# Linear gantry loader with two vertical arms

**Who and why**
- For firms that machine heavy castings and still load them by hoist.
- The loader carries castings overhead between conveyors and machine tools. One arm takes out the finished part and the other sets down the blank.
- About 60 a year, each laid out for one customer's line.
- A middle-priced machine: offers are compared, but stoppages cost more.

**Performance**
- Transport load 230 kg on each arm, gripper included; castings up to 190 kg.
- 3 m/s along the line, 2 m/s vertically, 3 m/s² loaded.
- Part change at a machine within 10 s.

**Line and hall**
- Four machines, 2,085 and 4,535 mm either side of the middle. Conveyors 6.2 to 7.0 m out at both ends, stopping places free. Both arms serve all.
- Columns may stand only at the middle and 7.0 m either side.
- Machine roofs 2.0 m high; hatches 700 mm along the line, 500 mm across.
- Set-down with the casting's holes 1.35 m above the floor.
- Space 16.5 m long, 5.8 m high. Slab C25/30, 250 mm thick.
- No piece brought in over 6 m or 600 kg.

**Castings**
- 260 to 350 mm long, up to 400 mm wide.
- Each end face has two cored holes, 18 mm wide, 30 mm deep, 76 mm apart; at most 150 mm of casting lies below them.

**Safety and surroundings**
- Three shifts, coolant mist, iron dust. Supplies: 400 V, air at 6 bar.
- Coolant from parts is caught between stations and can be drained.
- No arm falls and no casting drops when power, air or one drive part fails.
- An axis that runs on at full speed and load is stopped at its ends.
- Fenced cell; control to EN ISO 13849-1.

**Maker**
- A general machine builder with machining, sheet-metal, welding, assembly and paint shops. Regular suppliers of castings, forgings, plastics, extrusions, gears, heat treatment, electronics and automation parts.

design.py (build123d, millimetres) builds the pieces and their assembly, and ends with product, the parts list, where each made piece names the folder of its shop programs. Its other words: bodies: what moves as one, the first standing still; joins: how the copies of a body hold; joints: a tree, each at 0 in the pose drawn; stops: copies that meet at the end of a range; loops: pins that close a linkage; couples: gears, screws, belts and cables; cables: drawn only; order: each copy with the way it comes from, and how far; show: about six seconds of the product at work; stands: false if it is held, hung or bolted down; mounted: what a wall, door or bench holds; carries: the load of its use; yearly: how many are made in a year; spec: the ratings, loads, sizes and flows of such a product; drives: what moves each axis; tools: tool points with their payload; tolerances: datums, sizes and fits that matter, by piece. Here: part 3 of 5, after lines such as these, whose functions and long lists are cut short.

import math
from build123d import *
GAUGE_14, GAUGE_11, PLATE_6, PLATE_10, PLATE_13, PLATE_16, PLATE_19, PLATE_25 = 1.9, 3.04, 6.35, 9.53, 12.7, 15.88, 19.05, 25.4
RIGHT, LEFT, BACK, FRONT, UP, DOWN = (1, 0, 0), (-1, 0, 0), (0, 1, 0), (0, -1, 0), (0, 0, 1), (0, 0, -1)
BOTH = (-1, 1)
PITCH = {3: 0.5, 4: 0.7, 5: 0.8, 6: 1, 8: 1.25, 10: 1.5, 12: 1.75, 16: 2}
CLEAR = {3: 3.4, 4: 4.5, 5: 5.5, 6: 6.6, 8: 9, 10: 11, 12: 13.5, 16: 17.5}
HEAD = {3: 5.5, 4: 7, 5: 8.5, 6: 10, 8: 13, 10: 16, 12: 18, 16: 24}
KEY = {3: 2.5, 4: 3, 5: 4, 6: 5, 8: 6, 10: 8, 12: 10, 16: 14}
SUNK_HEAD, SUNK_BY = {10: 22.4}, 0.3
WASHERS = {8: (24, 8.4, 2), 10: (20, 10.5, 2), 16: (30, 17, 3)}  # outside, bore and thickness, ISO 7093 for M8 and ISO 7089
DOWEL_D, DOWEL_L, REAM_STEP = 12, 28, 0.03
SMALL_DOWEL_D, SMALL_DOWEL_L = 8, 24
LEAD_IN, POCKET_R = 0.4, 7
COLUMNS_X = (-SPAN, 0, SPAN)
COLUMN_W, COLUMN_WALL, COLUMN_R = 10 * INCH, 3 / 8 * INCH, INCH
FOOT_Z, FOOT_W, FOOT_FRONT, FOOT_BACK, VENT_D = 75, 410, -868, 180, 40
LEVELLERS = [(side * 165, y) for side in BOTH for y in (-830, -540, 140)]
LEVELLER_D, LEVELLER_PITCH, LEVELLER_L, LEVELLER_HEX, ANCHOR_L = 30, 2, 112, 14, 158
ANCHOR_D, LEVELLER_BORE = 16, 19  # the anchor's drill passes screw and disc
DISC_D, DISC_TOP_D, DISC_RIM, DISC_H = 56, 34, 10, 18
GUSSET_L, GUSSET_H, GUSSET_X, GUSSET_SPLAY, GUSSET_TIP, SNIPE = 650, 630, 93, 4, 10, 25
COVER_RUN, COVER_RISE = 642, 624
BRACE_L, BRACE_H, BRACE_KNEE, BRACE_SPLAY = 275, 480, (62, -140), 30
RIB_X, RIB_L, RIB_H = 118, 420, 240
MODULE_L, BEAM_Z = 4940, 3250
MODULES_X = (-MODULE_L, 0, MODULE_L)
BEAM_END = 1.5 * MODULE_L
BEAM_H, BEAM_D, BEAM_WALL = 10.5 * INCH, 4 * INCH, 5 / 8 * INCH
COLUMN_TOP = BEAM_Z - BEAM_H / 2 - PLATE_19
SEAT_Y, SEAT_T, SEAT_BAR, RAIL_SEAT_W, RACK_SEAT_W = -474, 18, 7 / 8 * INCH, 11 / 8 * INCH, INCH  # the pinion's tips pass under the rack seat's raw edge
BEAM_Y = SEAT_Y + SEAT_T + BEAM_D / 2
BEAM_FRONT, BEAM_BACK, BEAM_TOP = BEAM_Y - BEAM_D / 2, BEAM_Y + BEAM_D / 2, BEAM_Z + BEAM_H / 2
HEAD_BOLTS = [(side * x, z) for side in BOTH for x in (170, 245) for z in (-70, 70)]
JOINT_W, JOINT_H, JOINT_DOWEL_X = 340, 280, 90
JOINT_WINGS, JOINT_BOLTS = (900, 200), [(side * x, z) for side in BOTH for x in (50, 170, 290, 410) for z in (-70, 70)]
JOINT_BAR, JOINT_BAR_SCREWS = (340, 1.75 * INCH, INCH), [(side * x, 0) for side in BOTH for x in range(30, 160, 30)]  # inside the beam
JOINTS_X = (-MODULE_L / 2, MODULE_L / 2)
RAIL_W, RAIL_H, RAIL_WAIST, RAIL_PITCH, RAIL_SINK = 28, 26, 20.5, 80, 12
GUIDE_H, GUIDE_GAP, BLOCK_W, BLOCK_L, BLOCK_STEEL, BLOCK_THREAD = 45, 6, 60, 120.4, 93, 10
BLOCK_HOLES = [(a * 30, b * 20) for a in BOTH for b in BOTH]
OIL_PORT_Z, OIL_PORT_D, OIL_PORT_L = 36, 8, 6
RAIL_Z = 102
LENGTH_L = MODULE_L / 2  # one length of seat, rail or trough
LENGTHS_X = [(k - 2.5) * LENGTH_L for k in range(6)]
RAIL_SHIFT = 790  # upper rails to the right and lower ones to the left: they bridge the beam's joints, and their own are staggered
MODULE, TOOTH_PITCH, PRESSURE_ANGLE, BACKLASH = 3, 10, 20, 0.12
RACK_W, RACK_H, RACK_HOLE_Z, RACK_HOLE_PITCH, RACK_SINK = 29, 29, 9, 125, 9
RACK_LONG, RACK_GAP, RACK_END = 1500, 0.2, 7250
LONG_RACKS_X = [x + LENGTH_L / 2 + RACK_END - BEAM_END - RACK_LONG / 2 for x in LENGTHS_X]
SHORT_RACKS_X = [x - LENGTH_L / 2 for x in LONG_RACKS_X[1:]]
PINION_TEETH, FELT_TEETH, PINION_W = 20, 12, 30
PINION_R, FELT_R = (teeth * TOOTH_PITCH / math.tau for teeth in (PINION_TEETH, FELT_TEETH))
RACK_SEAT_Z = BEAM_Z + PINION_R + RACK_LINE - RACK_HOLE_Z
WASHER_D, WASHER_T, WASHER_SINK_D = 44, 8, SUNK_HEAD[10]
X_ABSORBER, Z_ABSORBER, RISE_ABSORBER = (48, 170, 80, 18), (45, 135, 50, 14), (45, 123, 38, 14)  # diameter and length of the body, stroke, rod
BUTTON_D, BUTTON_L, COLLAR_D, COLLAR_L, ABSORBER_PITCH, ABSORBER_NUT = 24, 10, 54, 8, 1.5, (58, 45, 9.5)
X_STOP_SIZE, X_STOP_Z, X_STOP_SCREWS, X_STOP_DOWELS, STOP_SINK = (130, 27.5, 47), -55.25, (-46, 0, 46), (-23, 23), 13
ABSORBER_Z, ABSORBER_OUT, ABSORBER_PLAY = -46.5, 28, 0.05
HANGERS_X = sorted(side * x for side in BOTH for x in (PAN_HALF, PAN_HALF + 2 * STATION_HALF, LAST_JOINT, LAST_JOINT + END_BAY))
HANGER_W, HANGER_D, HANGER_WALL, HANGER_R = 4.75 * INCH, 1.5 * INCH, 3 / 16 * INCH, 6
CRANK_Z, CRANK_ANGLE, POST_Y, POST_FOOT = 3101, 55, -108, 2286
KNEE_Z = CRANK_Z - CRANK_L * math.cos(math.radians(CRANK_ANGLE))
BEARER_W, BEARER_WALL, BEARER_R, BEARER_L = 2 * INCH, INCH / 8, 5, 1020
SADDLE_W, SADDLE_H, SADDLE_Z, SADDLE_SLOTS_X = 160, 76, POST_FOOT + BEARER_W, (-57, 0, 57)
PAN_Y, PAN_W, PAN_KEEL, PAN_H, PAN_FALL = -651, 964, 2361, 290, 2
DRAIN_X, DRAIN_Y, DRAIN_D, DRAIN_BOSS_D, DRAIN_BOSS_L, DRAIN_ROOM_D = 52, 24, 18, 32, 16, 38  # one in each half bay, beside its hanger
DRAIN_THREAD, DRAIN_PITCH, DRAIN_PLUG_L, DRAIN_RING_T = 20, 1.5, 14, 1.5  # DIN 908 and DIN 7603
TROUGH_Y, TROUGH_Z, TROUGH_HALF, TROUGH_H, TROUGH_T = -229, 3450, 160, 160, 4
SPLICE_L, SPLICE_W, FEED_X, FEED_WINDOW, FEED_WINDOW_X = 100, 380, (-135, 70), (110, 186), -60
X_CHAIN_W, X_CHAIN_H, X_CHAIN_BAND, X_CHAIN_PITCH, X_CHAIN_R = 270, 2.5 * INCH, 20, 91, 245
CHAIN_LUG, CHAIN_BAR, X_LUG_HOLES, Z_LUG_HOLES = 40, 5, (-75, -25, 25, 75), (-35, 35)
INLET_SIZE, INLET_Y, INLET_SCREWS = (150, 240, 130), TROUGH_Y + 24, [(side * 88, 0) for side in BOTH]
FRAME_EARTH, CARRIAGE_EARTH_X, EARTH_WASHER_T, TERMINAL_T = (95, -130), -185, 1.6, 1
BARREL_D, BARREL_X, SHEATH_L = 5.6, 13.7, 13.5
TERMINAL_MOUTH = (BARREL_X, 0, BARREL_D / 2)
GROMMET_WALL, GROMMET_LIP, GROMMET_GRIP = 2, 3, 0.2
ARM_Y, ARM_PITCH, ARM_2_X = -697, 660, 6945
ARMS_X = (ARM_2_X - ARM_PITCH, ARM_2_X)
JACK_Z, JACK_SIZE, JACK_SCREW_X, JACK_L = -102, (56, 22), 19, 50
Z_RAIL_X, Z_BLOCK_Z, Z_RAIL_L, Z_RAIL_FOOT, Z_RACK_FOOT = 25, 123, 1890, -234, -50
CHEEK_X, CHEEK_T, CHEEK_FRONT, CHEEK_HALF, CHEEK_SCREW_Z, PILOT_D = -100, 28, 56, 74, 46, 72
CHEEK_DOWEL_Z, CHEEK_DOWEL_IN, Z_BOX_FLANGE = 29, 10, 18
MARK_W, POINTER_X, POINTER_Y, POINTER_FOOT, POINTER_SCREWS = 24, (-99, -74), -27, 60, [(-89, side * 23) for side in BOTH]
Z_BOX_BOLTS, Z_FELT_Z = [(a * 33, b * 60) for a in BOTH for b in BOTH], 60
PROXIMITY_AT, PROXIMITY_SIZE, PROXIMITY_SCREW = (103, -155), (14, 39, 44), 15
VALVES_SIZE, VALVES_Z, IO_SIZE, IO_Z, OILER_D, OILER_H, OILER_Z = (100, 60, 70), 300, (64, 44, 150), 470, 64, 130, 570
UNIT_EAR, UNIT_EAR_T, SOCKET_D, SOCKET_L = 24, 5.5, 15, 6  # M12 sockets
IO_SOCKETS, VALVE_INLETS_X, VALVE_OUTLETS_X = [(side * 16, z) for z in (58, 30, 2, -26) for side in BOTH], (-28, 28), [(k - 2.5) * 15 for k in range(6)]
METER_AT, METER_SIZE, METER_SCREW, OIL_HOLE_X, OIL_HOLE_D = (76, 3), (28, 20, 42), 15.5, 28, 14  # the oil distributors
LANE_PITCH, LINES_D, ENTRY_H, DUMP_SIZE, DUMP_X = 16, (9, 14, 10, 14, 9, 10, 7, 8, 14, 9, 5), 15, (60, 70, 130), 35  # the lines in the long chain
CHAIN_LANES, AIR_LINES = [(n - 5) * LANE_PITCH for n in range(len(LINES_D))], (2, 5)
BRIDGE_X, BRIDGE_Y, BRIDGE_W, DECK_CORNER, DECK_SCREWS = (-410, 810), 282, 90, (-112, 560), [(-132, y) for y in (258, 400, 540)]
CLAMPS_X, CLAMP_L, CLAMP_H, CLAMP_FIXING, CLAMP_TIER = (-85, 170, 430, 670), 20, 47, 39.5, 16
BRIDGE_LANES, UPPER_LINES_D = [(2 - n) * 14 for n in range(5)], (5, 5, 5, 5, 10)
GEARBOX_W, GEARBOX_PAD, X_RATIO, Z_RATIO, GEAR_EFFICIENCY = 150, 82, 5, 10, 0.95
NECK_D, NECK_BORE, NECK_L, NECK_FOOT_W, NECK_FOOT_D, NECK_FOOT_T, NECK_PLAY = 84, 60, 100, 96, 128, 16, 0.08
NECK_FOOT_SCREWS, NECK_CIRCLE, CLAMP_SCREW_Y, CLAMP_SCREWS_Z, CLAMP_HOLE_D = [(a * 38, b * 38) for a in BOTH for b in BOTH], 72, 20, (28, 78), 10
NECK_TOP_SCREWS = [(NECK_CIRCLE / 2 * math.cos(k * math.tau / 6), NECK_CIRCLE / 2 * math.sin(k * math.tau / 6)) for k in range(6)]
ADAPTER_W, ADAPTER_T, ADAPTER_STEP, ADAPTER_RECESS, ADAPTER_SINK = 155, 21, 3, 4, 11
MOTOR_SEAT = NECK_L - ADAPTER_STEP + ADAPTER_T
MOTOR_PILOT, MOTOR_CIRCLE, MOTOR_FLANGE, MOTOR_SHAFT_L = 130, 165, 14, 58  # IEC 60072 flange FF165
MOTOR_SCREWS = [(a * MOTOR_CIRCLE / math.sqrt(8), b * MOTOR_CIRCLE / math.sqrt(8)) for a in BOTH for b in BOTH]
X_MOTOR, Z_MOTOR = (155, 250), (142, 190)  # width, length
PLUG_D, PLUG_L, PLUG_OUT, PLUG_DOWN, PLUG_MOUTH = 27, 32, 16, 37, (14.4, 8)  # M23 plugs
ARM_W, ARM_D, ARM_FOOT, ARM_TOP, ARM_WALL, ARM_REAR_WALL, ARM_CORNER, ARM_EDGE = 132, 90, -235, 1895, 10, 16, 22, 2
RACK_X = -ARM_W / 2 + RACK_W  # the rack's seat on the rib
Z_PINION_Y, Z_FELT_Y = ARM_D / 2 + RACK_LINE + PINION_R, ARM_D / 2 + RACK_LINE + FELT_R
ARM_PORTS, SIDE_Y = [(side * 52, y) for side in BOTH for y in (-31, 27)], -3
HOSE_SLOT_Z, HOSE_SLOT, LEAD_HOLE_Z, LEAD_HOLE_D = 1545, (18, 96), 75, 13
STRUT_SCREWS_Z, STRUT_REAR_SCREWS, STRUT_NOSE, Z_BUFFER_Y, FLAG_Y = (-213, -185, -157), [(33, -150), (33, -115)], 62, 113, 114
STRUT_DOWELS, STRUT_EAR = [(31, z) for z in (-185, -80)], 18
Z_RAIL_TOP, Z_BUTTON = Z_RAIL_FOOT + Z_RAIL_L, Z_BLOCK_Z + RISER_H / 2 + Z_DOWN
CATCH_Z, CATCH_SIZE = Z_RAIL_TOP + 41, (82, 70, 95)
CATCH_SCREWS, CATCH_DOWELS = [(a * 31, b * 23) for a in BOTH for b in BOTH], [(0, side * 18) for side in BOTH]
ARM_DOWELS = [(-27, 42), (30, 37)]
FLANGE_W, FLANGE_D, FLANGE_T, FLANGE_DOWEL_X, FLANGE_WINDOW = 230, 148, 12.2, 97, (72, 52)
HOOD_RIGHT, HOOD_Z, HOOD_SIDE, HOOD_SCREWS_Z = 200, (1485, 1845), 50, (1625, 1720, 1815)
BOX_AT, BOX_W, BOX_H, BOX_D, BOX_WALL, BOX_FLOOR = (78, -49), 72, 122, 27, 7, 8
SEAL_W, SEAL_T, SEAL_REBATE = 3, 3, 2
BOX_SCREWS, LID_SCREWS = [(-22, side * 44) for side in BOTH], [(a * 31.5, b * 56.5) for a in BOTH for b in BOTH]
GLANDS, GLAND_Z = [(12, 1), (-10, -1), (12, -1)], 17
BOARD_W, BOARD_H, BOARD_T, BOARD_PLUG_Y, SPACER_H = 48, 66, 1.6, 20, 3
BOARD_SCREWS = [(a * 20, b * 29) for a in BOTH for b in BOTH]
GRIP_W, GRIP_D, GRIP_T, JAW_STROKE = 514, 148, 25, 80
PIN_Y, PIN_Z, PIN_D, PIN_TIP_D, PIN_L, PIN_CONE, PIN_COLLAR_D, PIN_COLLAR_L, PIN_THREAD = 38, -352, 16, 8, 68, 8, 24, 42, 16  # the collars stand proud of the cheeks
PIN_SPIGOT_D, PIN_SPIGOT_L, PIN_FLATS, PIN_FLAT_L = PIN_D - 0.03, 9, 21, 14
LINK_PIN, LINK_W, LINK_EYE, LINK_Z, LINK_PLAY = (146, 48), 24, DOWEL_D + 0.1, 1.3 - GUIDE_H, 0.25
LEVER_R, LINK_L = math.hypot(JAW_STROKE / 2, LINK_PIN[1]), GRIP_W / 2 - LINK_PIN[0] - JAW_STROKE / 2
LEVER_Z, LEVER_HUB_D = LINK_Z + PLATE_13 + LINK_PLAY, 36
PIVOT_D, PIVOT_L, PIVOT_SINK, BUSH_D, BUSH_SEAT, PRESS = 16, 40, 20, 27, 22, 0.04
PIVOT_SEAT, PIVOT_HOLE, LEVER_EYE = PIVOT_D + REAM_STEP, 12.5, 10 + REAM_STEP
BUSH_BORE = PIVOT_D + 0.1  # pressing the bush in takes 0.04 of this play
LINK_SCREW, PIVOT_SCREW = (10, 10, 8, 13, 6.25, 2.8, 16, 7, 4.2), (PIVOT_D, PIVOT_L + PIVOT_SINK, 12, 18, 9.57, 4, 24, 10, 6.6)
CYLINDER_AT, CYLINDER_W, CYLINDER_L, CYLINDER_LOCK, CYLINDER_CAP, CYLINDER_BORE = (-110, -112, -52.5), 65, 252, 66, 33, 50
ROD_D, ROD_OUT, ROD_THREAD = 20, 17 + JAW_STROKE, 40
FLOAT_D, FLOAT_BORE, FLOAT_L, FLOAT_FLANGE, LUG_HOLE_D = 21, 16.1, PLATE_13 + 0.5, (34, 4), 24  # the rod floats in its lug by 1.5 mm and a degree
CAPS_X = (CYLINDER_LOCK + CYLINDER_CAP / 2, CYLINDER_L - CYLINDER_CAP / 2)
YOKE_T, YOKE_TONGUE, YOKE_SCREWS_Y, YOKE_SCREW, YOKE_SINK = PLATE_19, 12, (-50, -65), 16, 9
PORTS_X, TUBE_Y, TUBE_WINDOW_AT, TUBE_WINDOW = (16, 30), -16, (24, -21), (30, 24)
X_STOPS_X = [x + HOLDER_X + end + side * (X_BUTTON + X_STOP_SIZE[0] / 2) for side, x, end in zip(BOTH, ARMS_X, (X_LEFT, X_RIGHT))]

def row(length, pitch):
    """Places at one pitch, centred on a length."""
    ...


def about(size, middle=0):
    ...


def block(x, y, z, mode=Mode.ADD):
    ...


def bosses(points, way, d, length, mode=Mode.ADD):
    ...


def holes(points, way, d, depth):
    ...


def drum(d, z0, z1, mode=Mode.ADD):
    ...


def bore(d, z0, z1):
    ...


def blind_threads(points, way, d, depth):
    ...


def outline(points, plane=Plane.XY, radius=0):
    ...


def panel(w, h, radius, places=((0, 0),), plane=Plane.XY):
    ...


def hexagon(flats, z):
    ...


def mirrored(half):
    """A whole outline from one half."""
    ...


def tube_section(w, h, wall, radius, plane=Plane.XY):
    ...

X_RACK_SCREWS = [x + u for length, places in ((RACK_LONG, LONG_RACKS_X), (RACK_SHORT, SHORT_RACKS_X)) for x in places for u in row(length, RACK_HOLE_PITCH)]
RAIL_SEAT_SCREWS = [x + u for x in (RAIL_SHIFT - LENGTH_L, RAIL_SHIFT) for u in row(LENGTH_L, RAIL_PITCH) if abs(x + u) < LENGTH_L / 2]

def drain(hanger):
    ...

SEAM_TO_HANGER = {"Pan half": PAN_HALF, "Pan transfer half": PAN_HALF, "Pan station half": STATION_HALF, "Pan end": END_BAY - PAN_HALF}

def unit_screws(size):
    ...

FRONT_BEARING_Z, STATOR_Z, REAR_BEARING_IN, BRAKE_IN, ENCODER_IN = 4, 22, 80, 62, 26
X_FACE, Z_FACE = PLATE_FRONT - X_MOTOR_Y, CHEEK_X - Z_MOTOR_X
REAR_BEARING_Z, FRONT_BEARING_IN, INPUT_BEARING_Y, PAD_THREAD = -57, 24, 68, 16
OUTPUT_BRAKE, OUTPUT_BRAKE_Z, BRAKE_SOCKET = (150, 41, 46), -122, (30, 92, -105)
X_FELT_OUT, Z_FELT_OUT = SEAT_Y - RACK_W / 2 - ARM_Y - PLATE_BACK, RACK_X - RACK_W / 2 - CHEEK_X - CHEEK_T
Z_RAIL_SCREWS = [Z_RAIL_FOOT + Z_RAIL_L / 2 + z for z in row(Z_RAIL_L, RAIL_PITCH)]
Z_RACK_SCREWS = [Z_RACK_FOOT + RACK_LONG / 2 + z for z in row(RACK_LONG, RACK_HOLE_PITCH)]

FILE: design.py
def make_jaw_lug():
    y, z = CYLINDER_AT[1], CYLINDER_AT[2] + GUIDE_H
    with BuildPart() as lug:
        extrude(outline([(-GRIP_D / 2, 0), (y + 16, z + 24), (y - 24, z + 24), (y - 24, z - 24), (-GRIP_D / 2, z - 34)]), PLATE_13)
        holes([(y, z)], UP, LUG_HOLE_D, PLATE_13)
    return lug.part


def make_rod_sleeve():
    """The rod's nut clamps this sleeve and a washer, and leaves the lug free between them."""
    d, t = FLOAT_FLANGE
    with BuildPart() as sleeve:
        drum(FLOAT_D, 0, t + FLOAT_L)
        drum(d, 0, t)
        bore(FLOAT_BORE, 0, t + FLOAT_L)
    return sleeve.part


def make_locating_pin():
    with BuildPart() as pin:
        revolve(outline([(0, 0), (PIN_COLLAR_D / 2, 0), (PIN_COLLAR_D / 2, PIN_COLLAR_L), (PIN_D / 2, PIN_COLLAR_L), (PIN_D / 2, PIN_L - PIN_CONE), (PIN_TIP_D / 2, PIN_L), (0, PIN_L)], Plane.XZ), Axis.Z)
        drum(PIN_SPIGOT_D, -PIN_SPIGOT_L, 0)
        chamfer(pin.edges().group_by(Axis.Z)[0], LEAD_IN)
        for side in BOTH:
            block(about(PIN_COLLAR_D), (side * PIN_FLATS / 2, side * PIN_COLLAR_D), (PIN_COLLAR_L - PIN_FLAT_L, PIN_COLLAR_L), Mode.SUBTRACT)
        blind_threads([(0, 0, -PIN_SPIGOT_L)], UP, 8, PIN_THREAD)
    return pin.part


def make_centring_lever():
    with BuildPart() as lever:
        with BuildSketch():
            SlotCenterToCenter(2 * LEVER_R, LINK_W)
            Circle(LEVER_HUB_D / 2)
        extrude(amount=PLATE_10)
        bore(BUSH_SEAT, 0, PLATE_10)
        holes([(side * LEVER_R, 0) for side in BOTH], UP, LEVER_EYE, PLATE_10)
    return lever.part


def make_lever_bush():
    with BuildPart() as bush:
        drum(BUSH_SEAT + PRESS, LINK_PLAY - PIVOT_L, -LINK_PLAY)
        chamfer(bush.edges().group_by(Axis.Z)[0], LEAD_IN)
        drum(BUSH_D, LEVER_Z + PLATE_10, -LINK_PLAY)
        bore(BUSH_BORE, -PIVOT_L, 0)
    return bush.part


def make_centring_link():
    with BuildPart() as link:
        with BuildSketch():
            with Locations((LINK_L / 2, 0)):
                SlotCenterToCenter(LINK_L, LINK_W)
        extrude(amount=PLATE_13)
        bore(LINK_SCREW[2], 0, PLATE_13)
        holes([(LINK_L, 0)], UP, LINK_EYE, PLATE_13)
    return link.part


REEDS_X, REED_Y, REED_H, VALVE_FACE_Y = (110, 175), 22, 5, 10


def make_cylinder_barrel():
    """From the rod lock's face along +x, with the holding valve and two reed switches on top."""
    top = CYLINDER_W / 2
    with BuildPart() as barrel:
        extrude(panel(CYLINDER_W - 3, CYLINDER_W - 3, 8, plane=Plane.YZ), CYLINDER_L)
        for z in (-14, 14):
            for side in BOTH:
                block((CYLINDER_LOCK, CYLINDER_L), about(9, side * top), about(5, z), Mode.SUBTRACT)
        extrude(panel(CYLINDER_W, CYLINDER_W, 4, plane=Plane.YZ), CYLINDER_LOCK - 1)
        bosses([(20, 0, top)], UP, 30, 62)  # the rod lock's cartridge
        for x in CAPS_X:
            extrude(panel(CYLINDER_W, CYLINDER_W, 6, plane=Plane.YZ.offset(x)), CYLINDER_CAP / 2, both=True)
        block(about(44, sum(PORTS_X) / 2 - CYLINDER_AT[0]), (-22, VALVE_FACE_Y), (0, top + 18))
        for x in REEDS_X:
            block(about(24, x), about(6, REED_Y), (0, top + REED_H))
        holes([(CYLINDER_LOCK + CYLINDER_CAP, 0, 0)], RIGHT, CYLINDER_BORE, CYLINDER_L - CYLINDER_LOCK - 2 * CYLINDER_CAP)
        holes([(0, 0, 0)], RIGHT, ROD_D + 0.2, CYLINDER_L / 2)
        holes([(x, side * YOKE_SCREW, top) for x in CAPS_X for side in BOTH], DOWN, 6, 11)
        holes([(CYLINDER_L, 0, 0)], LEFT, 26, 8)
        holes([(CYLINDER_L, a * 23.25, b * 23.25) for a in BOTH for b in BOTH], LEFT, 8, 10)
    return barrel.part


def make_cylinder_rod():
    piston = CYLINDER_LOCK + CYLINDER_CAP
    with BuildPart() as rod:
        bosses([(piston, 0, 0)], RIGHT, CYLINDER_BORE - 0.2, CYLINDER_L - piston - CYLINDER_CAP - JAW_STROKE)
        bosses([(piston, 0, 0)], LEFT, ROD_D, piston + ROD_OUT)
        bosses([(-ROD_OUT, 0, 0)], LEFT, 16, ROD_THREAD)
    return rod.part


# ---------------------------------------------------------------- other bought parts

def rail_section(h, play=0):
    w, n = RAIL_W / 2 + play, RAIL_WAIST / 2 + play
    return outline(mirrored([(w, 0), (w, h * 0.45), (n, h * 0.58), (n, h * 0.68), (w, h * 0.8), (w, h - 1 + play), (w - 1, h + play)]), Plane.YZ)


def make_rail(length, height=RAIL_H, pitch=RAIL_PITCH, shift=0):
    with BuildPart() as rail:
        extrude(rail_section(height), length / 2, both=True)
        with Locations(*[(x + shift, 0, height) for x in row(length, pitch)]):
            CounterBoreHole(CLEAR[8] / 2, 7, RAIL_SINK)
    return rail.part


def make_long_end_rail():
    """What is left of a length once the short end rail is cut from it."""
    length = LENGTH_L - RAIL_SHIFT
    return make_rail(length, shift=row(LENGTH_L, RAIL_PITCH)[0] + RAIL_SHIFT / 2 - row(length, RAIL_PITCH)[0])


def make_guide_block(length=BLOCK_L, rail_height=RAIL_H):
    with BuildPart() as guide:
        block(about(BLOCK_STEEL), about(BLOCK_W), (GUIDE_GAP, GUIDE_H))
        block(about(length), about(BLOCK_W - 2), (GUIDE_GAP, GUIDE_H - 2))
        bosses([(length / 2, 0, OIL_PORT_Z)], RIGHT, OIL_PORT_D, OIL_PORT_L)  # the oil line's fitting; on a jaw, the grease nipple
        extrude(rail_section(rail_height, 0.05), length, both=True, mode=Mode.SUBTRACT)
        holes([(x, y, GUIDE_H) for x, y in BLOCK_HOLES], DOWN, 8, BLOCK_THREAD)
    return guide.part


def field_unit(size):
    """A sealed housing with an ear above and below; its back lies on z = 0."""
    w, t, h = size
    with BuildPart() as unit:
        extrude(panel(w, h, 5), t)
        chamfer(unit.edges().group_by(Axis.Z)[-1], 2)
        extrude(panel(24, h + 2 * UNIT_EAR, 4), UNIT_EAR_T)
        holes([(0, y) for y in unit_screws(h)], UP, CLEAR[5], UNIT_EAR_T)
    return unit.part


def make_input_output_module():
    with BuildPart() as module:
        add(field_unit(IO_SIZE))
        bosses([(x, y, IO_SIZE[1]) for x, y in IO_SOCKETS], UP, SOCKET_D, SOCKET_L)
    return module.part


def make_valve_block():
    _, t, h = VALVES_SIZE
    with BuildPart() as valves:
        add(field_unit(VALVES_SIZE))
        bosses([(x, h / 2, t / 2) for x in VALVE_INLETS_X], BACK, SOCKET_D, SOCKET_L)
        bosses([(x, -h / 2, t / 2) for x in VALVE_OUTLETS_X], FRONT, 11, SOCKET_L)
    return valves.part


def make_lubricator():
    with BuildPart() as pump:
        block(about(OILER_D), (-OILER_H / 2, -20), (0, OILER_D + 4))
        bosses([(0, -20, OILER_D / 2 + 3)], BACK, OILER_D - 4, OILER_H / 2 + 20)
        extrude(panel(24, OILER_H + 2 * UNIT_EAR, 4), UNIT_EAR_T)
        holes([(0, y) for y in unit_screws(OILER_H)], UP, CLEAR[5], UNIT_EAR_T)
    return pump.part

def make_oil_distributor():
    w, t, h = METER_SIZE
    with BuildPart() as meter:
        extrude(panel(w, h, 2), t)
        holes([(0, side * METER_SCREW) for side in BOTH], UP, CLEAR[5], t)
    return meter.part


def make_dump_valve():
    w, t, h = DUMP_SIZE
    with BuildPart() as valve:
        add(field_unit(DUMP_SIZE))
        bosses([(-w / 2, CHAIN_LANES[n], t / 2) for n in AIR_LINES], LEFT, SOCKET_D, SOCKET_L)
        bosses([(w / 2, 0, t / 2)], RIGHT, SOCKET_D, SOCKET_L)
        bosses([(0, h / 2, t / 2)], BACK, PLUG_D, SOCKET_L)  # air inlet G1/2
        bosses([(0, 0, t)], UP, 30, 30)  # silencer
    return valve.part


def make_cable_clamp():
    level = X_CHAIN_H / 2 - PLATE_10
    with BuildPart() as clamp:
        extrude(panel(CLAMP_L, BRIDGE_W, 3), CLAMP_H)
        for z, sizes in ((level, LINES_D), (level + CLAMP_TIER, UPPER_LINES_D)):
            for y, d in zip(BRIDGE_LANES, sizes):
                holes([(-CLAMP_L / 2, y, z)], RIGHT, d, CLAMP_L)
        holes([(0, side * CLAMP_FIXING) for side in BOTH], UP, CLEAR[5], CLAMP_H)
    return clamp.part


DUMP_SCREWS = [(DUMP_X, TROUGH_Y - INLET_Y + y, INLET_SIZE[2]) for y in unit_screws(DUMP_SIZE[2])]


def make_connector_box():
    w, length, h = INLET_SIZE
    with BuildPart() as box:
        extrude(panel(w, length, 8), h)
        extrude(panel(w + 50, 40, 5), CHAIN_BAR)
        bosses([(p.position.X, length / 2, h / 2 + p.position.Y) for p in GridLocations(45, 40, 3, 3)], BACK, PLUG_D, 20)
        holes(INLET_SCREWS, UP, CLEAR[6], CHAIN_BAR)
        extrude(panel(28, 184, 4, [(FEED_WINDOW_X, TROUGH_Y - INLET_Y)], Plane.XY.offset(h)), ENTRY_H)  # the entry frame seals and grips each line
        for n, (y, d) in enumerate(zip(CHAIN_LANES, LINES_D)):
            if n not in AIR_LINES:
                holes([(FEED_WINDOW_X, TROUGH_Y - INLET_Y + y, h)], UP, d, ENTRY_H)
        holes(DUMP_SCREWS, DOWN, 5, 10)
    return box.part


def make_proximity_switch():
    w, t, h = PROXIMITY_SIZE
    with BuildPart() as switch:
        extrude(panel(w, h, 2), t)
        holes([(0, side * PROXIMITY_SCREW) for side in BOTH], UP, CLEAR[4], t)
    return switch.part


def make_cable_gland():
    with BuildPart() as gland:
        drum(12, -8, 5.5)
        extrude(hexagon(15, 0), 3.5)
        drum(16.7, 5.5, 22)
        chamfer(gland.edges().group_by(Axis.Z)[-1], 2.3)
        bore(5.2, -8, 22)
    return gland.part


def make_grommet(w, h, t):
    """A push-in liner for a slot, drawn as it is free; its lip lies on z = 0."""
    with BuildPart() as grommet:
        extrude(tube_section(w + GROMMET_GRIP, h + GROMMET_GRIP, GROMMET_WALL + GROMMET_GRIP / 2, POCKET_R + GROMMET_GRIP / 2), -t)
        extrude(tube_section(w + 2 * GROMMET_LIP, h + 2 * GROMMET_LIP, GROMMET_WALL + GROMMET_LIP, POCKET_R + GROMMET_LIP), 1)
    return grommet.part


def make_lead_grommet():
    with BuildPart() as grommet:
        drum(LEAD_HOLE_D + GROMMET_GRIP, -ARM_WALL, 0)
        drum(LEAD_HOLE_D + 2 * GROMMET_LIP, 0, 1)
        bore(6, -ARM_WALL, 1)
    return grommet.part


def make_earth_terminal():
    start = [Vector(TERMINAL_MOUTH) - (0.8, 0, 0)]
    with BuildPart() as terminal:
        drum(15, 0, TERMINAL_T)
        block((0, BARREL_X - 0.2), about(0.85 * BARREL_D), (0, TERMINAL_T))
        bore(8.4, 0, TERMINAL_T)
        bosses(start, RIGHT, BARREL_D, 6.2)
        holes(start, RIGHT, BARREL_D - 2 * TERMINAL_T, 6.2)
    return terminal.part


def make_terminal_sheath():
    with BuildPart() as sheath:
        bosses([TERMINAL_MOUTH], RIGHT, 6.7, SHEATH_L)
        fillet(sheath.edges().group_by(Axis.X)[-1], 0.2)
        holes([TERMINAL_MOUTH], RIGHT, BARREL_D + 0.06, SHEATH_L)
    return sheath.part


def make_washer(outer, inner, t):
    with BuildPart() as washer:
        drum(outer, 0, t)
        bore(inner, 0, t)
    return washer.part


def make_drain_plug():
    with BuildPart() as plug:
        drum(25, 0, 4)
        drum(DRAIN_THREAD, -DRAIN_PLUG_L, 0)
        extrude(hexagon(10, 4), -7.5, mode=Mode.SUBTRACT)
    return plug.part


def absorber_body(d, length, stroke, rod, play=0):
    """The button's face lies on z = 0, and the body above it."""
    face = BUTTON_L + stroke
    with BuildPart() as body:
        drum(d - play, face, face + length)
        chamfer(body.edges().filter_by(GeomType.CIRCLE), 1)
        bore(rod + 0.1, face, face + stroke + 2 * rod)
    return body.part


def make_x_absorber_body():
    face = BUTTON_L + X_ABSORBER[2]
    with BuildPart() as body:
        drum(COLLAR_D, face + 1, face + COLLAR_L)
        block(about(COLLAR_D), about(X_ABSORBER[0] + 2), (face, face + COLLAR_L), Mode.INTERSECT)
        bore(BUTTON_D, face, face + COLLAR_L)
        add(absorber_body(*X_ABSORBER, play=ABSORBER_PLAY))
    return body.part


def make_absorber_plunger(d, length, stroke, rod):
    with BuildPart() as plunger:
        drum(BUTTON_D, 0, BUTTON_L)
        chamfer(plunger.edges().group_by(Axis.Z)[0], 1)
        drum(rod, 0, BUTTON_L + stroke + 2 * rod)
    return plunger.part


def make_levelling_screw():
    with BuildPart() as screw:
        drum(LEVELLER_D, 0, LEVELLER_L - LEVELLER_HEX)
        extrude(hexagon(24, LEVELLER_L), -LEVELLER_HEX)
        bore(LEVELLER_BORE, 0, LEVELLER_L)
    return screw.part


def make_round_pin(d, z0, z1, edge):
    with BuildPart() as pin:
        drum(d, z0, z1)
        chamfer(pin.edges().filter_by(GeomType.CIRCLE), edge)
    return pin.part


def make_nut(d, flats, height):
    with BuildPart() as nut:
        drum(flats / math.cos(math.pi / 6) + 0.1, 0, height)
        chamfer(nut.edges().filter_by(GeomType.CIRCLE), 0.07 * flats)
        extrude(hexagon(flats, 0), height, mode=Mode.INTERSECT)
        bore(d, 0, height)
    return nut.part


def make_rod_nut():
    with BuildPart() as nut:
        add(make_nut(16, 24, 14.8))
        revolve(outline([(8, 14.8), (11.3, 14.8), (9.6, 19.6), (8, 19.6)], Plane.XZ), Axis.Z)
    return nut.part


def make_screw(d, length):
    with BuildPart() as screw:
        drum(d, -length, 0)
        drum(HEAD[d], 0, d)
        extrude(hexagon(KEY[d], d), -0.55 * d, mode=Mode.SUBTRACT)
    return screw.part


def make_jack_screw():
    with BuildPart() as screw:
        drum(8, -JACK_L, 0)
        extrude(hexagon(13, 0), 5.3)
    return screw.part


def make_countersunk_screw(d, length):
    with BuildPart() as screw:
        revolve(outline([(0, 0), (SUNK_HEAD[d] / 2, 0), (d / 2, (d - SUNK_HEAD[d]) / 2), (d / 2, -length), (0, -length)], Plane.XZ), Axis.Z)
        extrude(hexagon(KEY[d - 2], 0), -4.4, mode=Mode.SUBTRACT)
    return screw.part


def make_shoulder_screw(d, length, thread, thread_l, neck, neck_l, head_d, head_h, socket):
    """The shoulder seats on z = 0."""
    relief = 2
    with BuildPart() as screw:
        drum(head_d, length, length + head_h)
        chamfer(screw.edges().group_by(Axis.Z)[-1], 0.04 * head_d)
        extrude(hexagon(d / 2, length + head_h), -socket, mode=Mode.SUBTRACT)
        drum(0.94 * d, length - relief, length)
        drum(d, 0, length - relief)
        chamfer(screw.edges().group_by(Axis.Z)[0], 0.03 * d)
        drum(neck, -neck_l, 0)
        drum(thread, -thread_l, -neck_l)
        chamfer(screw.edges().group_by(Axis.Z)[0], 0.6 * PITCH[thread])
    return screw.part


# ---------------------------------------------------------------- assembly, step by step
# Screws are of class 8.8 or better. Those on carriage, arms and grippers are set with medium thread locker, which no join lists

PLACES, BODIES, JOINS, JOINTS, COUPLES, LOOPS, STOPS, DRIVES, CABLES = {}, {"frame": []}, [], [], [], [], [], [], []


def at(origin=(0, 0, 0), z=UP, x=None):
    return Plane(origin=origin, x_dir=x or (BACK if abs(Vector(z).X) > 0.9 else RIGHT), z_dir=z).location


def join(kind, copies, *others):
    JOINS.extend([copy, other, kind] for copy in copies for group in others for other in group)


class Stage:
    """A run of assembly steps, with places and directions in a frame of its own."""

    def __init__(self, name, frame=Location(), body="frame"):
        self.name, self.frame, self.body, self.steps = name, frame, body, []

    def turned(self, angle):
        """The same run of steps, seen from a frame that is turned about z."""
        view = Stage(self.name, self.frame * Rot(0, 0, angle), self.body)
        view.steps = self.steps
        return view

    def point(self, p):
        return [round(v, 4) for v in (self.frame * Pos(Vector(p))).position]

    def way(self, v):
        return [round(b - a, 4) for a, b in zip(self.point((0, 0, 0)), self.point(v))]

    def place(self, piece, place, body=None):
        PLACES.setdefault(piece, []).append(self.frame * place)
        copy = f"{piece}-{len(PLACES[piece])}"
        BODIES.setdefault(body or self.body, []).append(copy)
        return copy

    def step(self, copies, side, travel, path=None):
        self.steps.append({"put": copies, "path": [self.way(move) for move in path]} if path else {"put": copies, "from": self.way(side), "travel": travel})
        return copies

    def put(self, piece, places, side=UP, travel=60, body=None):
        return self.step([self.place(piece, place, body) for place in (places if isinstance(places, list) else [places])], side, travel)

    def screws(self, d, length, seats, side, body=None, kind="Screw", clear=25):
        return self.put(f"{kind} M{d}x{length}", [at(p, side) for p in seats], side, length + clear, body)

    def bolts(self, d, length, seats, side, body=None):
        """Screws on washers."""
        self.put(f"Washer M{d}", [at(p, side) for p in seats], side, 15, body)
        return self.screws(d, length, [Vector(p) + Vector(side) * WASHERS[d][2] for p in seats], side, body)

    def dowels(self, feet, side, host, piece="Dowel"):
        join("press", self.put(piece, [at(p, side) for p in feet], side, 50), host)

    def lay(self, fixed, moving, place, body):
        self.steps.append({"put": [self.place(fixed, place), self.place(moving, place, body)], "in_place": "threaded"})

    def earth(self, place):
        """An earth point with a screw of its own, on a bare spot."""
        plane = Plane(place)
        self.put("Earth washer", place, plane.z_dir, 15)
        self.step([self.place(piece, plane.offset(EARTH_WASHER_T).location) for piece in ("Earth terminal", "Terminal sheath")], plane.z_dir, 15)
        self.screws(8, 16, [plane.offset(EARTH_WASHER_T + TERMINAL_T).origin], plane.z_dir)

    def fit(self, stage, side=UP, travel=100, path=None):
        self.steps.append({"group": stage.name, "steps": stage.steps})
        self.step(["@" + stage.name], side, travel, path)


def joint(stage, name, kind, on, moves, point, axis, **more):
    JOINTS.append({"name": name, "type": kind, "on": on, "moves": moves, "at": stage.point(point), "axis": stage.way(axis), **more})


def build_column(k):
    s = Stage(f"column {k + 1}", Pos(COLUMNS_X[k], 0, 0))
    face, deck = -COLUMN_W / 2, COLUMN_TOP + PLATE_19
    foot = s.put("Foot plate", Pos(0, 0, FOOT_Z - PLATE_25))
    tube = s.put("Column tube", Pos(0, 0, FOOT_Z))
    join("weld", tube, foot)
    sin, cos = math.sin(math.radians(GUSSET_SPLAY)), math.cos(math.radians(GUSSET_SPLAY))
    gussets = s.put("Foot gusset", [at((side * GUSSET_X, face - sin * PLATE_10 / 2, FOOT_Z), (-cos, -side * sin, 0), (side * sin, -cos, 0)) for side in BOTH], FRONT)
    join("weld", gussets, tube, foot)
    join("weld", s.put("Gusset cover", at((0, face - COVER_RUN, FOOT_Z), (0, -COVER_RISE, COVER_RUN)), FRONT), gussets)
    head = s.put("Head plate", Pos(0, 0, COLUMN_TOP))
    join("weld", head, tube)
    sin, cos, corner = math.sin(math.radians(BRACE_SPLAY)), math.cos(math.radians(BRACE_SPLAY)), COLUMN_W / 2 - COLUMN_R
    braces = [at((side * (corner + COLUMN_R * sin), -corner - COLUMN_R * cos, COLUMN_TOP), (-cos, -side * sin, 0), (side * sin, -cos, 0)) for side in BOTH]
    join("weld", s.put("Head brace", braces, FRONT), tube, head)
    upright = s.put("Head upright", at((0, BEAM_BACK + PLATE_19, BEAM_Z), FRONT))
    join("weld", upright, head)
    join("weld", s.put("Head rib", [at((side * RIB_X, BEAM_BACK + PLATE_19, deck), RIGHT) for side in BOTH], BACK), upright, head)
    s.put("Levelling screw", [Pos(x, y, DISC_H) for x, y in LEVELLERS], UP, 70)
    s.put("Lock nut", [Pos(x, y, FOOT_Z) for x, y in LEVELLERS], UP, 70)
    return s


def screw_joint_bars(s, half):
    """half: -1 for the screws in the middle module, 1 for those in the outer ones."""
    for side in BOTH:
        s.screws(12, 40, [(c + x, BEAM_Y, BEAM_Z + side * BEAM_H / 2) for c in JOINTS_X for x, _ in JOINT_BAR_SCREWS if half * c * x > 0], (0, 0, side))


def tube_at(x):
    return [("Left", "Middle", "Right")[round(x / MODULE_L) + 1] + " beam tube-1"]


def build_beam_module(k):
    s = Stage(f"beam module {k + 1}", Pos(MODULES_X[k], 0, 0))
    tube = s.put(("Left", "Middle", "Right")[k] + " beam tube", Pos(0, BEAM_Y, BEAM_Z))
    for x in about(LENGTH_L):
        join("weld", s.put("Rack seat", at((x, BEAM_FRONT, RACK_SEAT_Z), FRONT), FRONT), tube)
        join("weld", s.put("Rail seat", [at((x, BEAM_FRONT, BEAM_Z + side * RAIL_Z), FRONT, (side, 0, 0)) for side in BOTH], FRONT), tube)
    if k == 1:
        for end, x in zip(BOTH, JOINTS_X):
            s.put("Joint bar", [at((x, BEAM_Y, BEAM_Z + side * (BEAM_H / 2 - BEAM_WALL)), (0, 0, -side)) for side in BOTH], (end, 0, 0), JOINT_BAR[0] / 2 + 10)
        screw_joint_bars(s, -1)
    return s


def build_frame():
    """The columns stand loose on their discs until the beam is joined and lined up; only then is the floor drilled, through the hollow levelling screws."""
    s = Stage("")
    feet = [(c + x, y) for c in COLUMNS_X for x, y in LEVELLERS]
    s.put("Floor disc", [Pos(x, y, 0) for x, y in feet])
    for k in range(len(COLUMNS_X)):
        s.fit(build_column(k), UP, 170)
    s.fit(build_beam_module(1), FRONT, 150)
    for side in BOTH:
        s.fit(build_beam_module(1 + side), path=[(side * (JOINT_BAR[0] / 2 + 10), 0, 0), (0, -150, 0)])
    back = BEAM_BACK + GAUGE_14
    s.put("Joint shim", [at((x, back, BEAM_Z), FRONT, (side, 0, 0)) for x in JOINTS_X for side in BOTH], BACK)
    s.put("Joint plate", [at((x, back + PLATE_19, BEAM_Z), FRONT) for x in JOINTS_X], BACK)
    for x in (c + side * JOINT_DOWEL_X for c in JOINTS_X for side in BOTH):
        s.dowels([(x, BEAM_BACK - DOWEL_L / 2, BEAM_Z)], BACK, tube_at(x))
    s.screws(16, 40, [(c + x, back + PLATE_19, BEAM_Z + z) for c in JOINTS_X for x, z in JOINT_BOLTS], BACK)
    screw_joint_bars(s, 1)
    s.bolts(16, 40, [(c + x, BEAM_BACK + PLATE_19, BEAM_Z + z) for c in COLUMNS_X for x, z in HEAD_BOLTS], BACK)
    s.put("Floor anchor", [Pos(x, y, ANCHOR_L) for x, y in feet], UP, 170)  # the length in the concrete is left off
    for piece, z in (("Washer M16", 0), ("Nut M16", WASHERS[16][2])):
        s.put(piece, [Pos(x, y, DISC_H + LEVELLER_L + z) for x, y in feet], UP, 40)
    return s.steps


def lay_guideway():
    """Rails and racks go on the joined beam, each pushed against its shoulder."""
    s = Stage("")
    for side in BOTH:
        r = Stage("", at((0, SEAT_Y, BEAM_Z + side * RAIL_Z), FRONT, (side, 0, 0)))
        r.put("Short end rail", Pos(RAIL_SHIFT / 2 - BEAM_END, 0, 0))
        for x in LENGTHS_X[:-1]:
            r.put("X rail", Pos(x + RAIL_SHIFT, 0, 0))
        r.put("Long end rail", Pos(LENGTHS_X[-1] + RAIL_SHIFT / 2, 0, 0))
        r.screws(8, 30, [(x + u, 0, RAIL_H - RAIL_SINK) for x in LENGTHS_X for u in RAIL_SEAT_SCREWS], UP)
        s.steps += r.steps
    rack_back = RACK_SEAT_Z + RACK_HOLE_Z
    RACKS["X"] = s.put("Long rack", [at((x, SEAT_Y, rack_back), DOWN) for x in LONG_RACKS_X], DOWN, 40)[-1]
    s.put("Short rack", [at((x, SEAT_Y, rack_back), DOWN) for x in SHORT_RACKS_X], DOWN, 40)
    s.screws(8, 35, [(x, SEAT_Y - RACK_W + RACK_SINK, RACK_SEAT_Z) for x in X_RACK_SCREWS], FRONT)
    return s.steps


def fit_x_stop(k):
    s = Stage("", at((X_STOPS_X[k], BEAM_FRONT, BEAM_Z + X_STOP_Z), FRONT))
    s.dowels([(x, 0, -DOWEL_L / 2) for x in X_STOP_DOWELS], UP, tube_at(X_STOPS_X[k]))
    s.put("X stop", Pos())
    s.screws(12, 50, [(x, 0, X_STOP_SIZE[2] - STOP_SINK) for x in X_STOP_SCREWS], UP)
    return s.steps


def build_hanger(k):
    s = Stage(f"hanger {k + 1}", Pos(HANGERS_X[k], 0, 0))
    post = s.put("Hanger post", Pos(0, POST_Y, POST_FOOT))
    crank = s.put("Hanger crank", Pos(0, POST_Y, KNEE_Z) * Rot(CRANK_ANGLE, 0, 0))
    join("weld", crank, post, s.put("Hanger head", Pos(0, BEAM_BACK + HANGER_D / 2, CRANK_Z)))
    bearer = s.put("Pan bearer", at((0, POST_Y - HANGER_D / 2, POST_FOOT + BEARER_W / 2), FRONT), FRONT)
    join("weld", bearer, post, s.put("Pan saddle", Pos(0, PAN_Y, SADDLE_Z)))
    return s


def build_pan_bay(seam, left, right, rim=None):
    s = Stage(f"pan bay at {seam}", Pos(seam, PAN_Y, PAN_KEEL))
    halves = s.put(left, Rot(0, 0, 180)), s.put(right, Pos(), RIGHT)
    join("weld", *halves)  # sealed with TIG
    for side, piece, half in zip(BOTH, (left, right), halves):
        if piece == "Pan end":
            join("weld", s.put("Pan dam", at((side * (BEAM_END - GAUGE_14 / 2) - GAUGE_14 / 2 - seam, 0, 0), RIGHT), (side, 0, 0)), half)
        h, outlet = s.turned(90 - 90 * side), drain(SEAM_TO_HANGER[piece])
        join("weld", h.put("Drain boss", outlet.location, outlet.z_dir, 20), half)
        h.put("Drain ring", outlet.offset(DRAIN_BOSS_L).location, outlet.z_dir, 20)
        h.put("Drain plug", outlet.offset(DRAIN_BOSS_L + DRAIN_RING_T).location, outlet.z_dir, 20)
    if rim:
        for turn in (0, 180):
            join("weld", s.put(rim, Rot(0, 0, turn)), *halves)
    return s


def build_drive(axis, frame, kind, offset, pinion_at, toward_rack):
    """Gearbox and pinion on the bench; the motor with its adapter follows as a stage of its own."""
    s, output, rotor = Stage(f"{axis} gearbox", frame, "carriage"), f"{axis} pinion", f"{axis} rotor"
    face, size, ratio = (X_FACE, X_MOTOR, X_RATIO) if kind == "X" else (Z_FACE, Z_MOTOR, Z_RATIO)
    clocked, end = at(x=toward_rack), pinion_at + PINION_W / 2
    shafts = [s.place("Gearbox input " + kind, at((offset, 0, 0), BACK), rotor), s.place("Gearbox output " + kind, clocked, output)]
    brake = [s.place("Gearbox brake Z", Pos(0, 0, OUTPUT_BRAKE_Z))] if kind == "Z" else []
    s.step([s.place("Gearbox housing " + kind, Pos()), *shafts, *brake, s.place("Gearbox seal " + kind, Pos(0, 0, face)),
            s.place("Gearbox input bearing " + kind, at((offset, INPUT_BEARING_Y, 0), BACK)),
            *[s.place("Gearbox output bearing " + kind, Pos(0, 0, z)) for z in (REAR_BEARING_Z, face - FRONT_BEARING_IN)]], UP, 60)
    if kind == "Z":
        s.put("Gearbox cheek", Pos(0, 0, face), UP, 80)
        for x, y in Z_BOX_BOLTS:
            s.step([s.place("Screw M8x30", at((x, y, face - Z_BOX_FLANGE), DOWN))], None, 0, [(0, 0, -35), (0, y, 0)])
        fit_felt(s, axis, kind, at((Z_FELT_Y - Z_PINION_Y, Z_FELT_Z, face + CHEEK_T), UP, toward_rack), Z_FELT_OUT)
    pinion = s.put("Pinion", Pos(0, 0, pinion_at) * clocked, UP, 45, output)
    join("press", pinion, shafts[1:])
    s.put("Pinion washer", Pos(0, 0, end), UP, 20, output)
    s.screws(10, 25, [(0, 0, end + WASHER_T)], UP, output, "Countersunk screw")
    joint(s, output, "hinge", "carriage", output, (0, 0, pinion_at), UP)
    COUPLES.append({"follows": output, "drive": axis, "ratio": MESH[kind] * math.degrees(1 / PINION_R), "between": [pinion[0], RACKS[axis]]})

    m = Stage(f"{axis} motor", Pos(s.point((offset, GEARBOX_PAD, 0))), "carriage")
    coupling = m.put("Coupling", Pos(), UP, 50, rotor)
    m.put("Motor neck", Pos(), UP, 110)
    m.screws(8, 30, [(x, y, NECK_FOOT_T) for x, y in NECK_FOOT_SCREWS], UP)
    m.put("Motor plate", Pos(0, 0, NECK_L - ADAPTER_STEP))
    m.screws(6, 20, [(x, y, MOTOR_SEAT - ADAPTER_SINK) for x, y in NECK_TOP_SCREWS], UP)
    inside = (("housing", 0), ("rotor", 0), ("stator", STATOR_Z), ("bearing", FRONT_BEARING_Z), ("bearing", size[1] - REAR_BEARING_IN), ("brake", size[1] - BRAKE_IN), ("encoder", size[1] - ENCODER_IN))
    motor = m.step([m.place(f"Motor {part} {kind}", Pos(0, 0, MOTOR_SEAT + z), rotor if part == "rotor" else None) for part, z in inside], UP, 80)
    m.screws(10, 35, [(x, y, MOTOR_SEAT + MOTOR_FLANGE) for x, y in MOTOR_SCREWS], UP)
    join("clamp", coupling, shafts[:1], motor[1:2])
    joint(m, rotor, "hinge", "carriage", rotor, (0, 0, MOTOR_SEAT), UP)
    COUPLES.append({"follows": rotor, "drive": output, "ratio": ratio, "between": shafts, "unit": True})
    rated, peak, rpm = MOTOR_DATA[kind]
    newtons = 1000 * ratio * GEAR_EFFICIENCY / PINION_R
    DRIVES.append({"joint": axis, "by": motor[:2], "rated": int(rated * newtons), "peak": int(peak * newtons), "speed": rpm / 60 / ratio * PINION_TEETH * TOOTH_PITCH, "brake": True})
    return s, m


MOTOR_DATA = {"X": (16, 30, 4500), "Z": (12, 30, 6000)}  # N m rated and peak, rpm
MESH, RACKS = {"X": -1, "Z": -1}, {}


def fit_felt(s, axis, kind, seat, reach):
    name = f"{axis} felt"
    out = Plane(seat).z_dir
    wheel = s.place("Felt pinion " + kind, seat * Pos(0, 0, reach), name)
    s.step([s.place("Felt axle " + kind, seat), wheel], out, 30)
    joint(s, name, "hinge", "carriage", name, seat.position + out * reach, out)
    COUPLES.append({"follows": name, "drive": axis, "ratio": MESH[kind] * math.degrees(1 / FELT_R), "between": [wheel, RACKS[axis]]})


def arm_frame(k):
    return Pos(ARMS_X[k], ARM_Y, BEAM_Z)


def build_arm(k):
    s = Stage(f"arm {k + 1}", arm_frame(k), f"arm {k + 1}")
    back, side = ARM_D / 2, ARM_W / 2
    arm = s.put("Arm", Pos())
    for piece, z in (("Hose grommet", HOSE_SLOT_Z), ("Lead grommet", LEAD_HOLE_Z)):
        join("press", s.put(piece, at((side, SIDE_Y, z), RIGHT), RIGHT, 20), arm)
    s.put("Z rail", at((Z_RAIL_X, back, Z_RAIL_FOOT + Z_RAIL_L / 2), BACK, UP), BACK)
    s.screws(8, 30, [(Z_RAIL_X, back + RAIL_H - RAIL_SINK, z) for z in Z_RAIL_SCREWS], BACK)
    RACKS[f"Z{k + 1}"] = s.put("Long rack", at((RACK_X, back, Z_RACK_FOOT + RACK_LONG / 2), BACK, DOWN), BACK)[0]
    s.screws(8, 35, [(RACK_SINK - side, back + RACK_HOLE_Z, z) for z in Z_RACK_SCREWS], LEFT)
    s.dowels([(x, y, ARM_FOOT + SMALL_DOWEL_L / 2) for x, y in ARM_DOWELS], DOWN, arm, "Small dowel")
    s.dowels([(side - DOWEL_L / 2, y, z) for y, z in STRUT_DOWELS], RIGHT, arm)
    s.put("Arm flange", Pos(0, 0, ARM_FOOT - FLANGE_T), DOWN)
    s.screws(10, 35, [(x, y, ARM_FOOT - FLANGE_T + SUNK_BY) for x, y in ARM_PORTS], DOWN, kind="Countersunk screw")
    join("glue", s.put("Zero mark", at((ARM_EDGE + MARK_W / 2 - side, -back, 0), FRONT), FRONT, 20), arm)
    return s


def dress_arm(k):
    s = Stage("", arm_frame(k), f"arm {k + 1}")
    back, side = ARM_D / 2, ARM_W / 2
    s.dowels([(Z_RAIL_X + x, back - DOWEL_L / 2, CATCH_Z + z) for x, z in CATCH_DOWELS], BACK, [f"Arm-{k + 1}"])
    s.put("Drop stop", at((Z_RAIL_X, back, CATCH_Z), BACK, LEFT), BACK)
    s.screws(10, 110, [(Z_RAIL_X + x, back + CATCH_SIZE[2], CATCH_Z + z) for x, z in CATCH_SCREWS], BACK)
    upper = s.step([s.place(f"Absorber {part} Z", Pos(Z_RAIL_X, Z_BUFFER_Y, Z_BUTTON)) for part in ("plunger", "body")], DOWN, 100)
    s.put("Absorber nut", Pos(Z_RAIL_X, Z_BUFFER_Y, CATCH_Z + CATCH_SIZE[1] / 2), UP, 30)
    strut = Stage(f"strut {k + 1}", s.frame, s.body)
    lower = strut.put("Stop strut", at((side, 0, 0), RIGHT))
    strut.screws(8, 16, [(side + PLATE_19, FLAG_Y, PROXIMITY_AT[1])], RIGHT)
    s.fit(strut, RIGHT, 60)
    s.screws(10, 35, [(side + PLATE_19, y, z) for y, z in STRUT_REAR_SCREWS], RIGHT)
    s.screws(10, 30, [(side + PLATE_19, SIDE_Y, z) for z in STRUT_SCREWS_Z], RIGHT)
    s.put("Chain hood", Pos(), RIGHT)
    s.screws(6, 12, [(side + GAUGE_11, SIDE_Y, z) for z in HOOD_SCREWS_Z], RIGHT)
    return s.steps, upper[0], lower[0]


def fit_sensor_box(k):
    b = Stage("", arm_frame(k) * at((BOX_AT[0], -ARM_D / 2, BOX_AT[1]), FRONT), f"arm {k + 1}")
    box = b.put("Sensor box", Pos())
    b.put("Sealing washer", [Pos(x, y, BOX_FLOOR) for x, y in BOX_SCREWS], UP, 30)
    b.screws(5, 16, [(x, y, BOX_FLOOR + 1) for x, y in BOX_SCREWS], UP)
    for x, end in GLANDS:
        b.put("Cable gland", at((x, end * BOX_H / 2, GLAND_Z), (0, end, 0)), (0, end, 0), 15)
    b.put("Board spacer", [Pos(x, y, BOX_FLOOR) for x, y in BOARD_SCREWS], UP, 30)
    b.put("Sensor board", Pos(0, 0, BOX_FLOOR + SPACER_H), UP, 30)
    b.screws(3, 8, [(x, y, BOX_FLOOR + SPACER_H + BOARD_T) for x, y in BOARD_SCREWS], UP)
    join("glue", b.put("Lid seal", Pos(0, 0, BOX_D - SEAL_REBATE), UP, 30), box)
    b.put("Sensor box lid", Pos(0, 0, BOX_D), UP, 30)
    b.screws(3, 8, [(x, y, BOX_D + GAUGE_14) for x, y in LID_SCREWS], UP)
    return b.steps
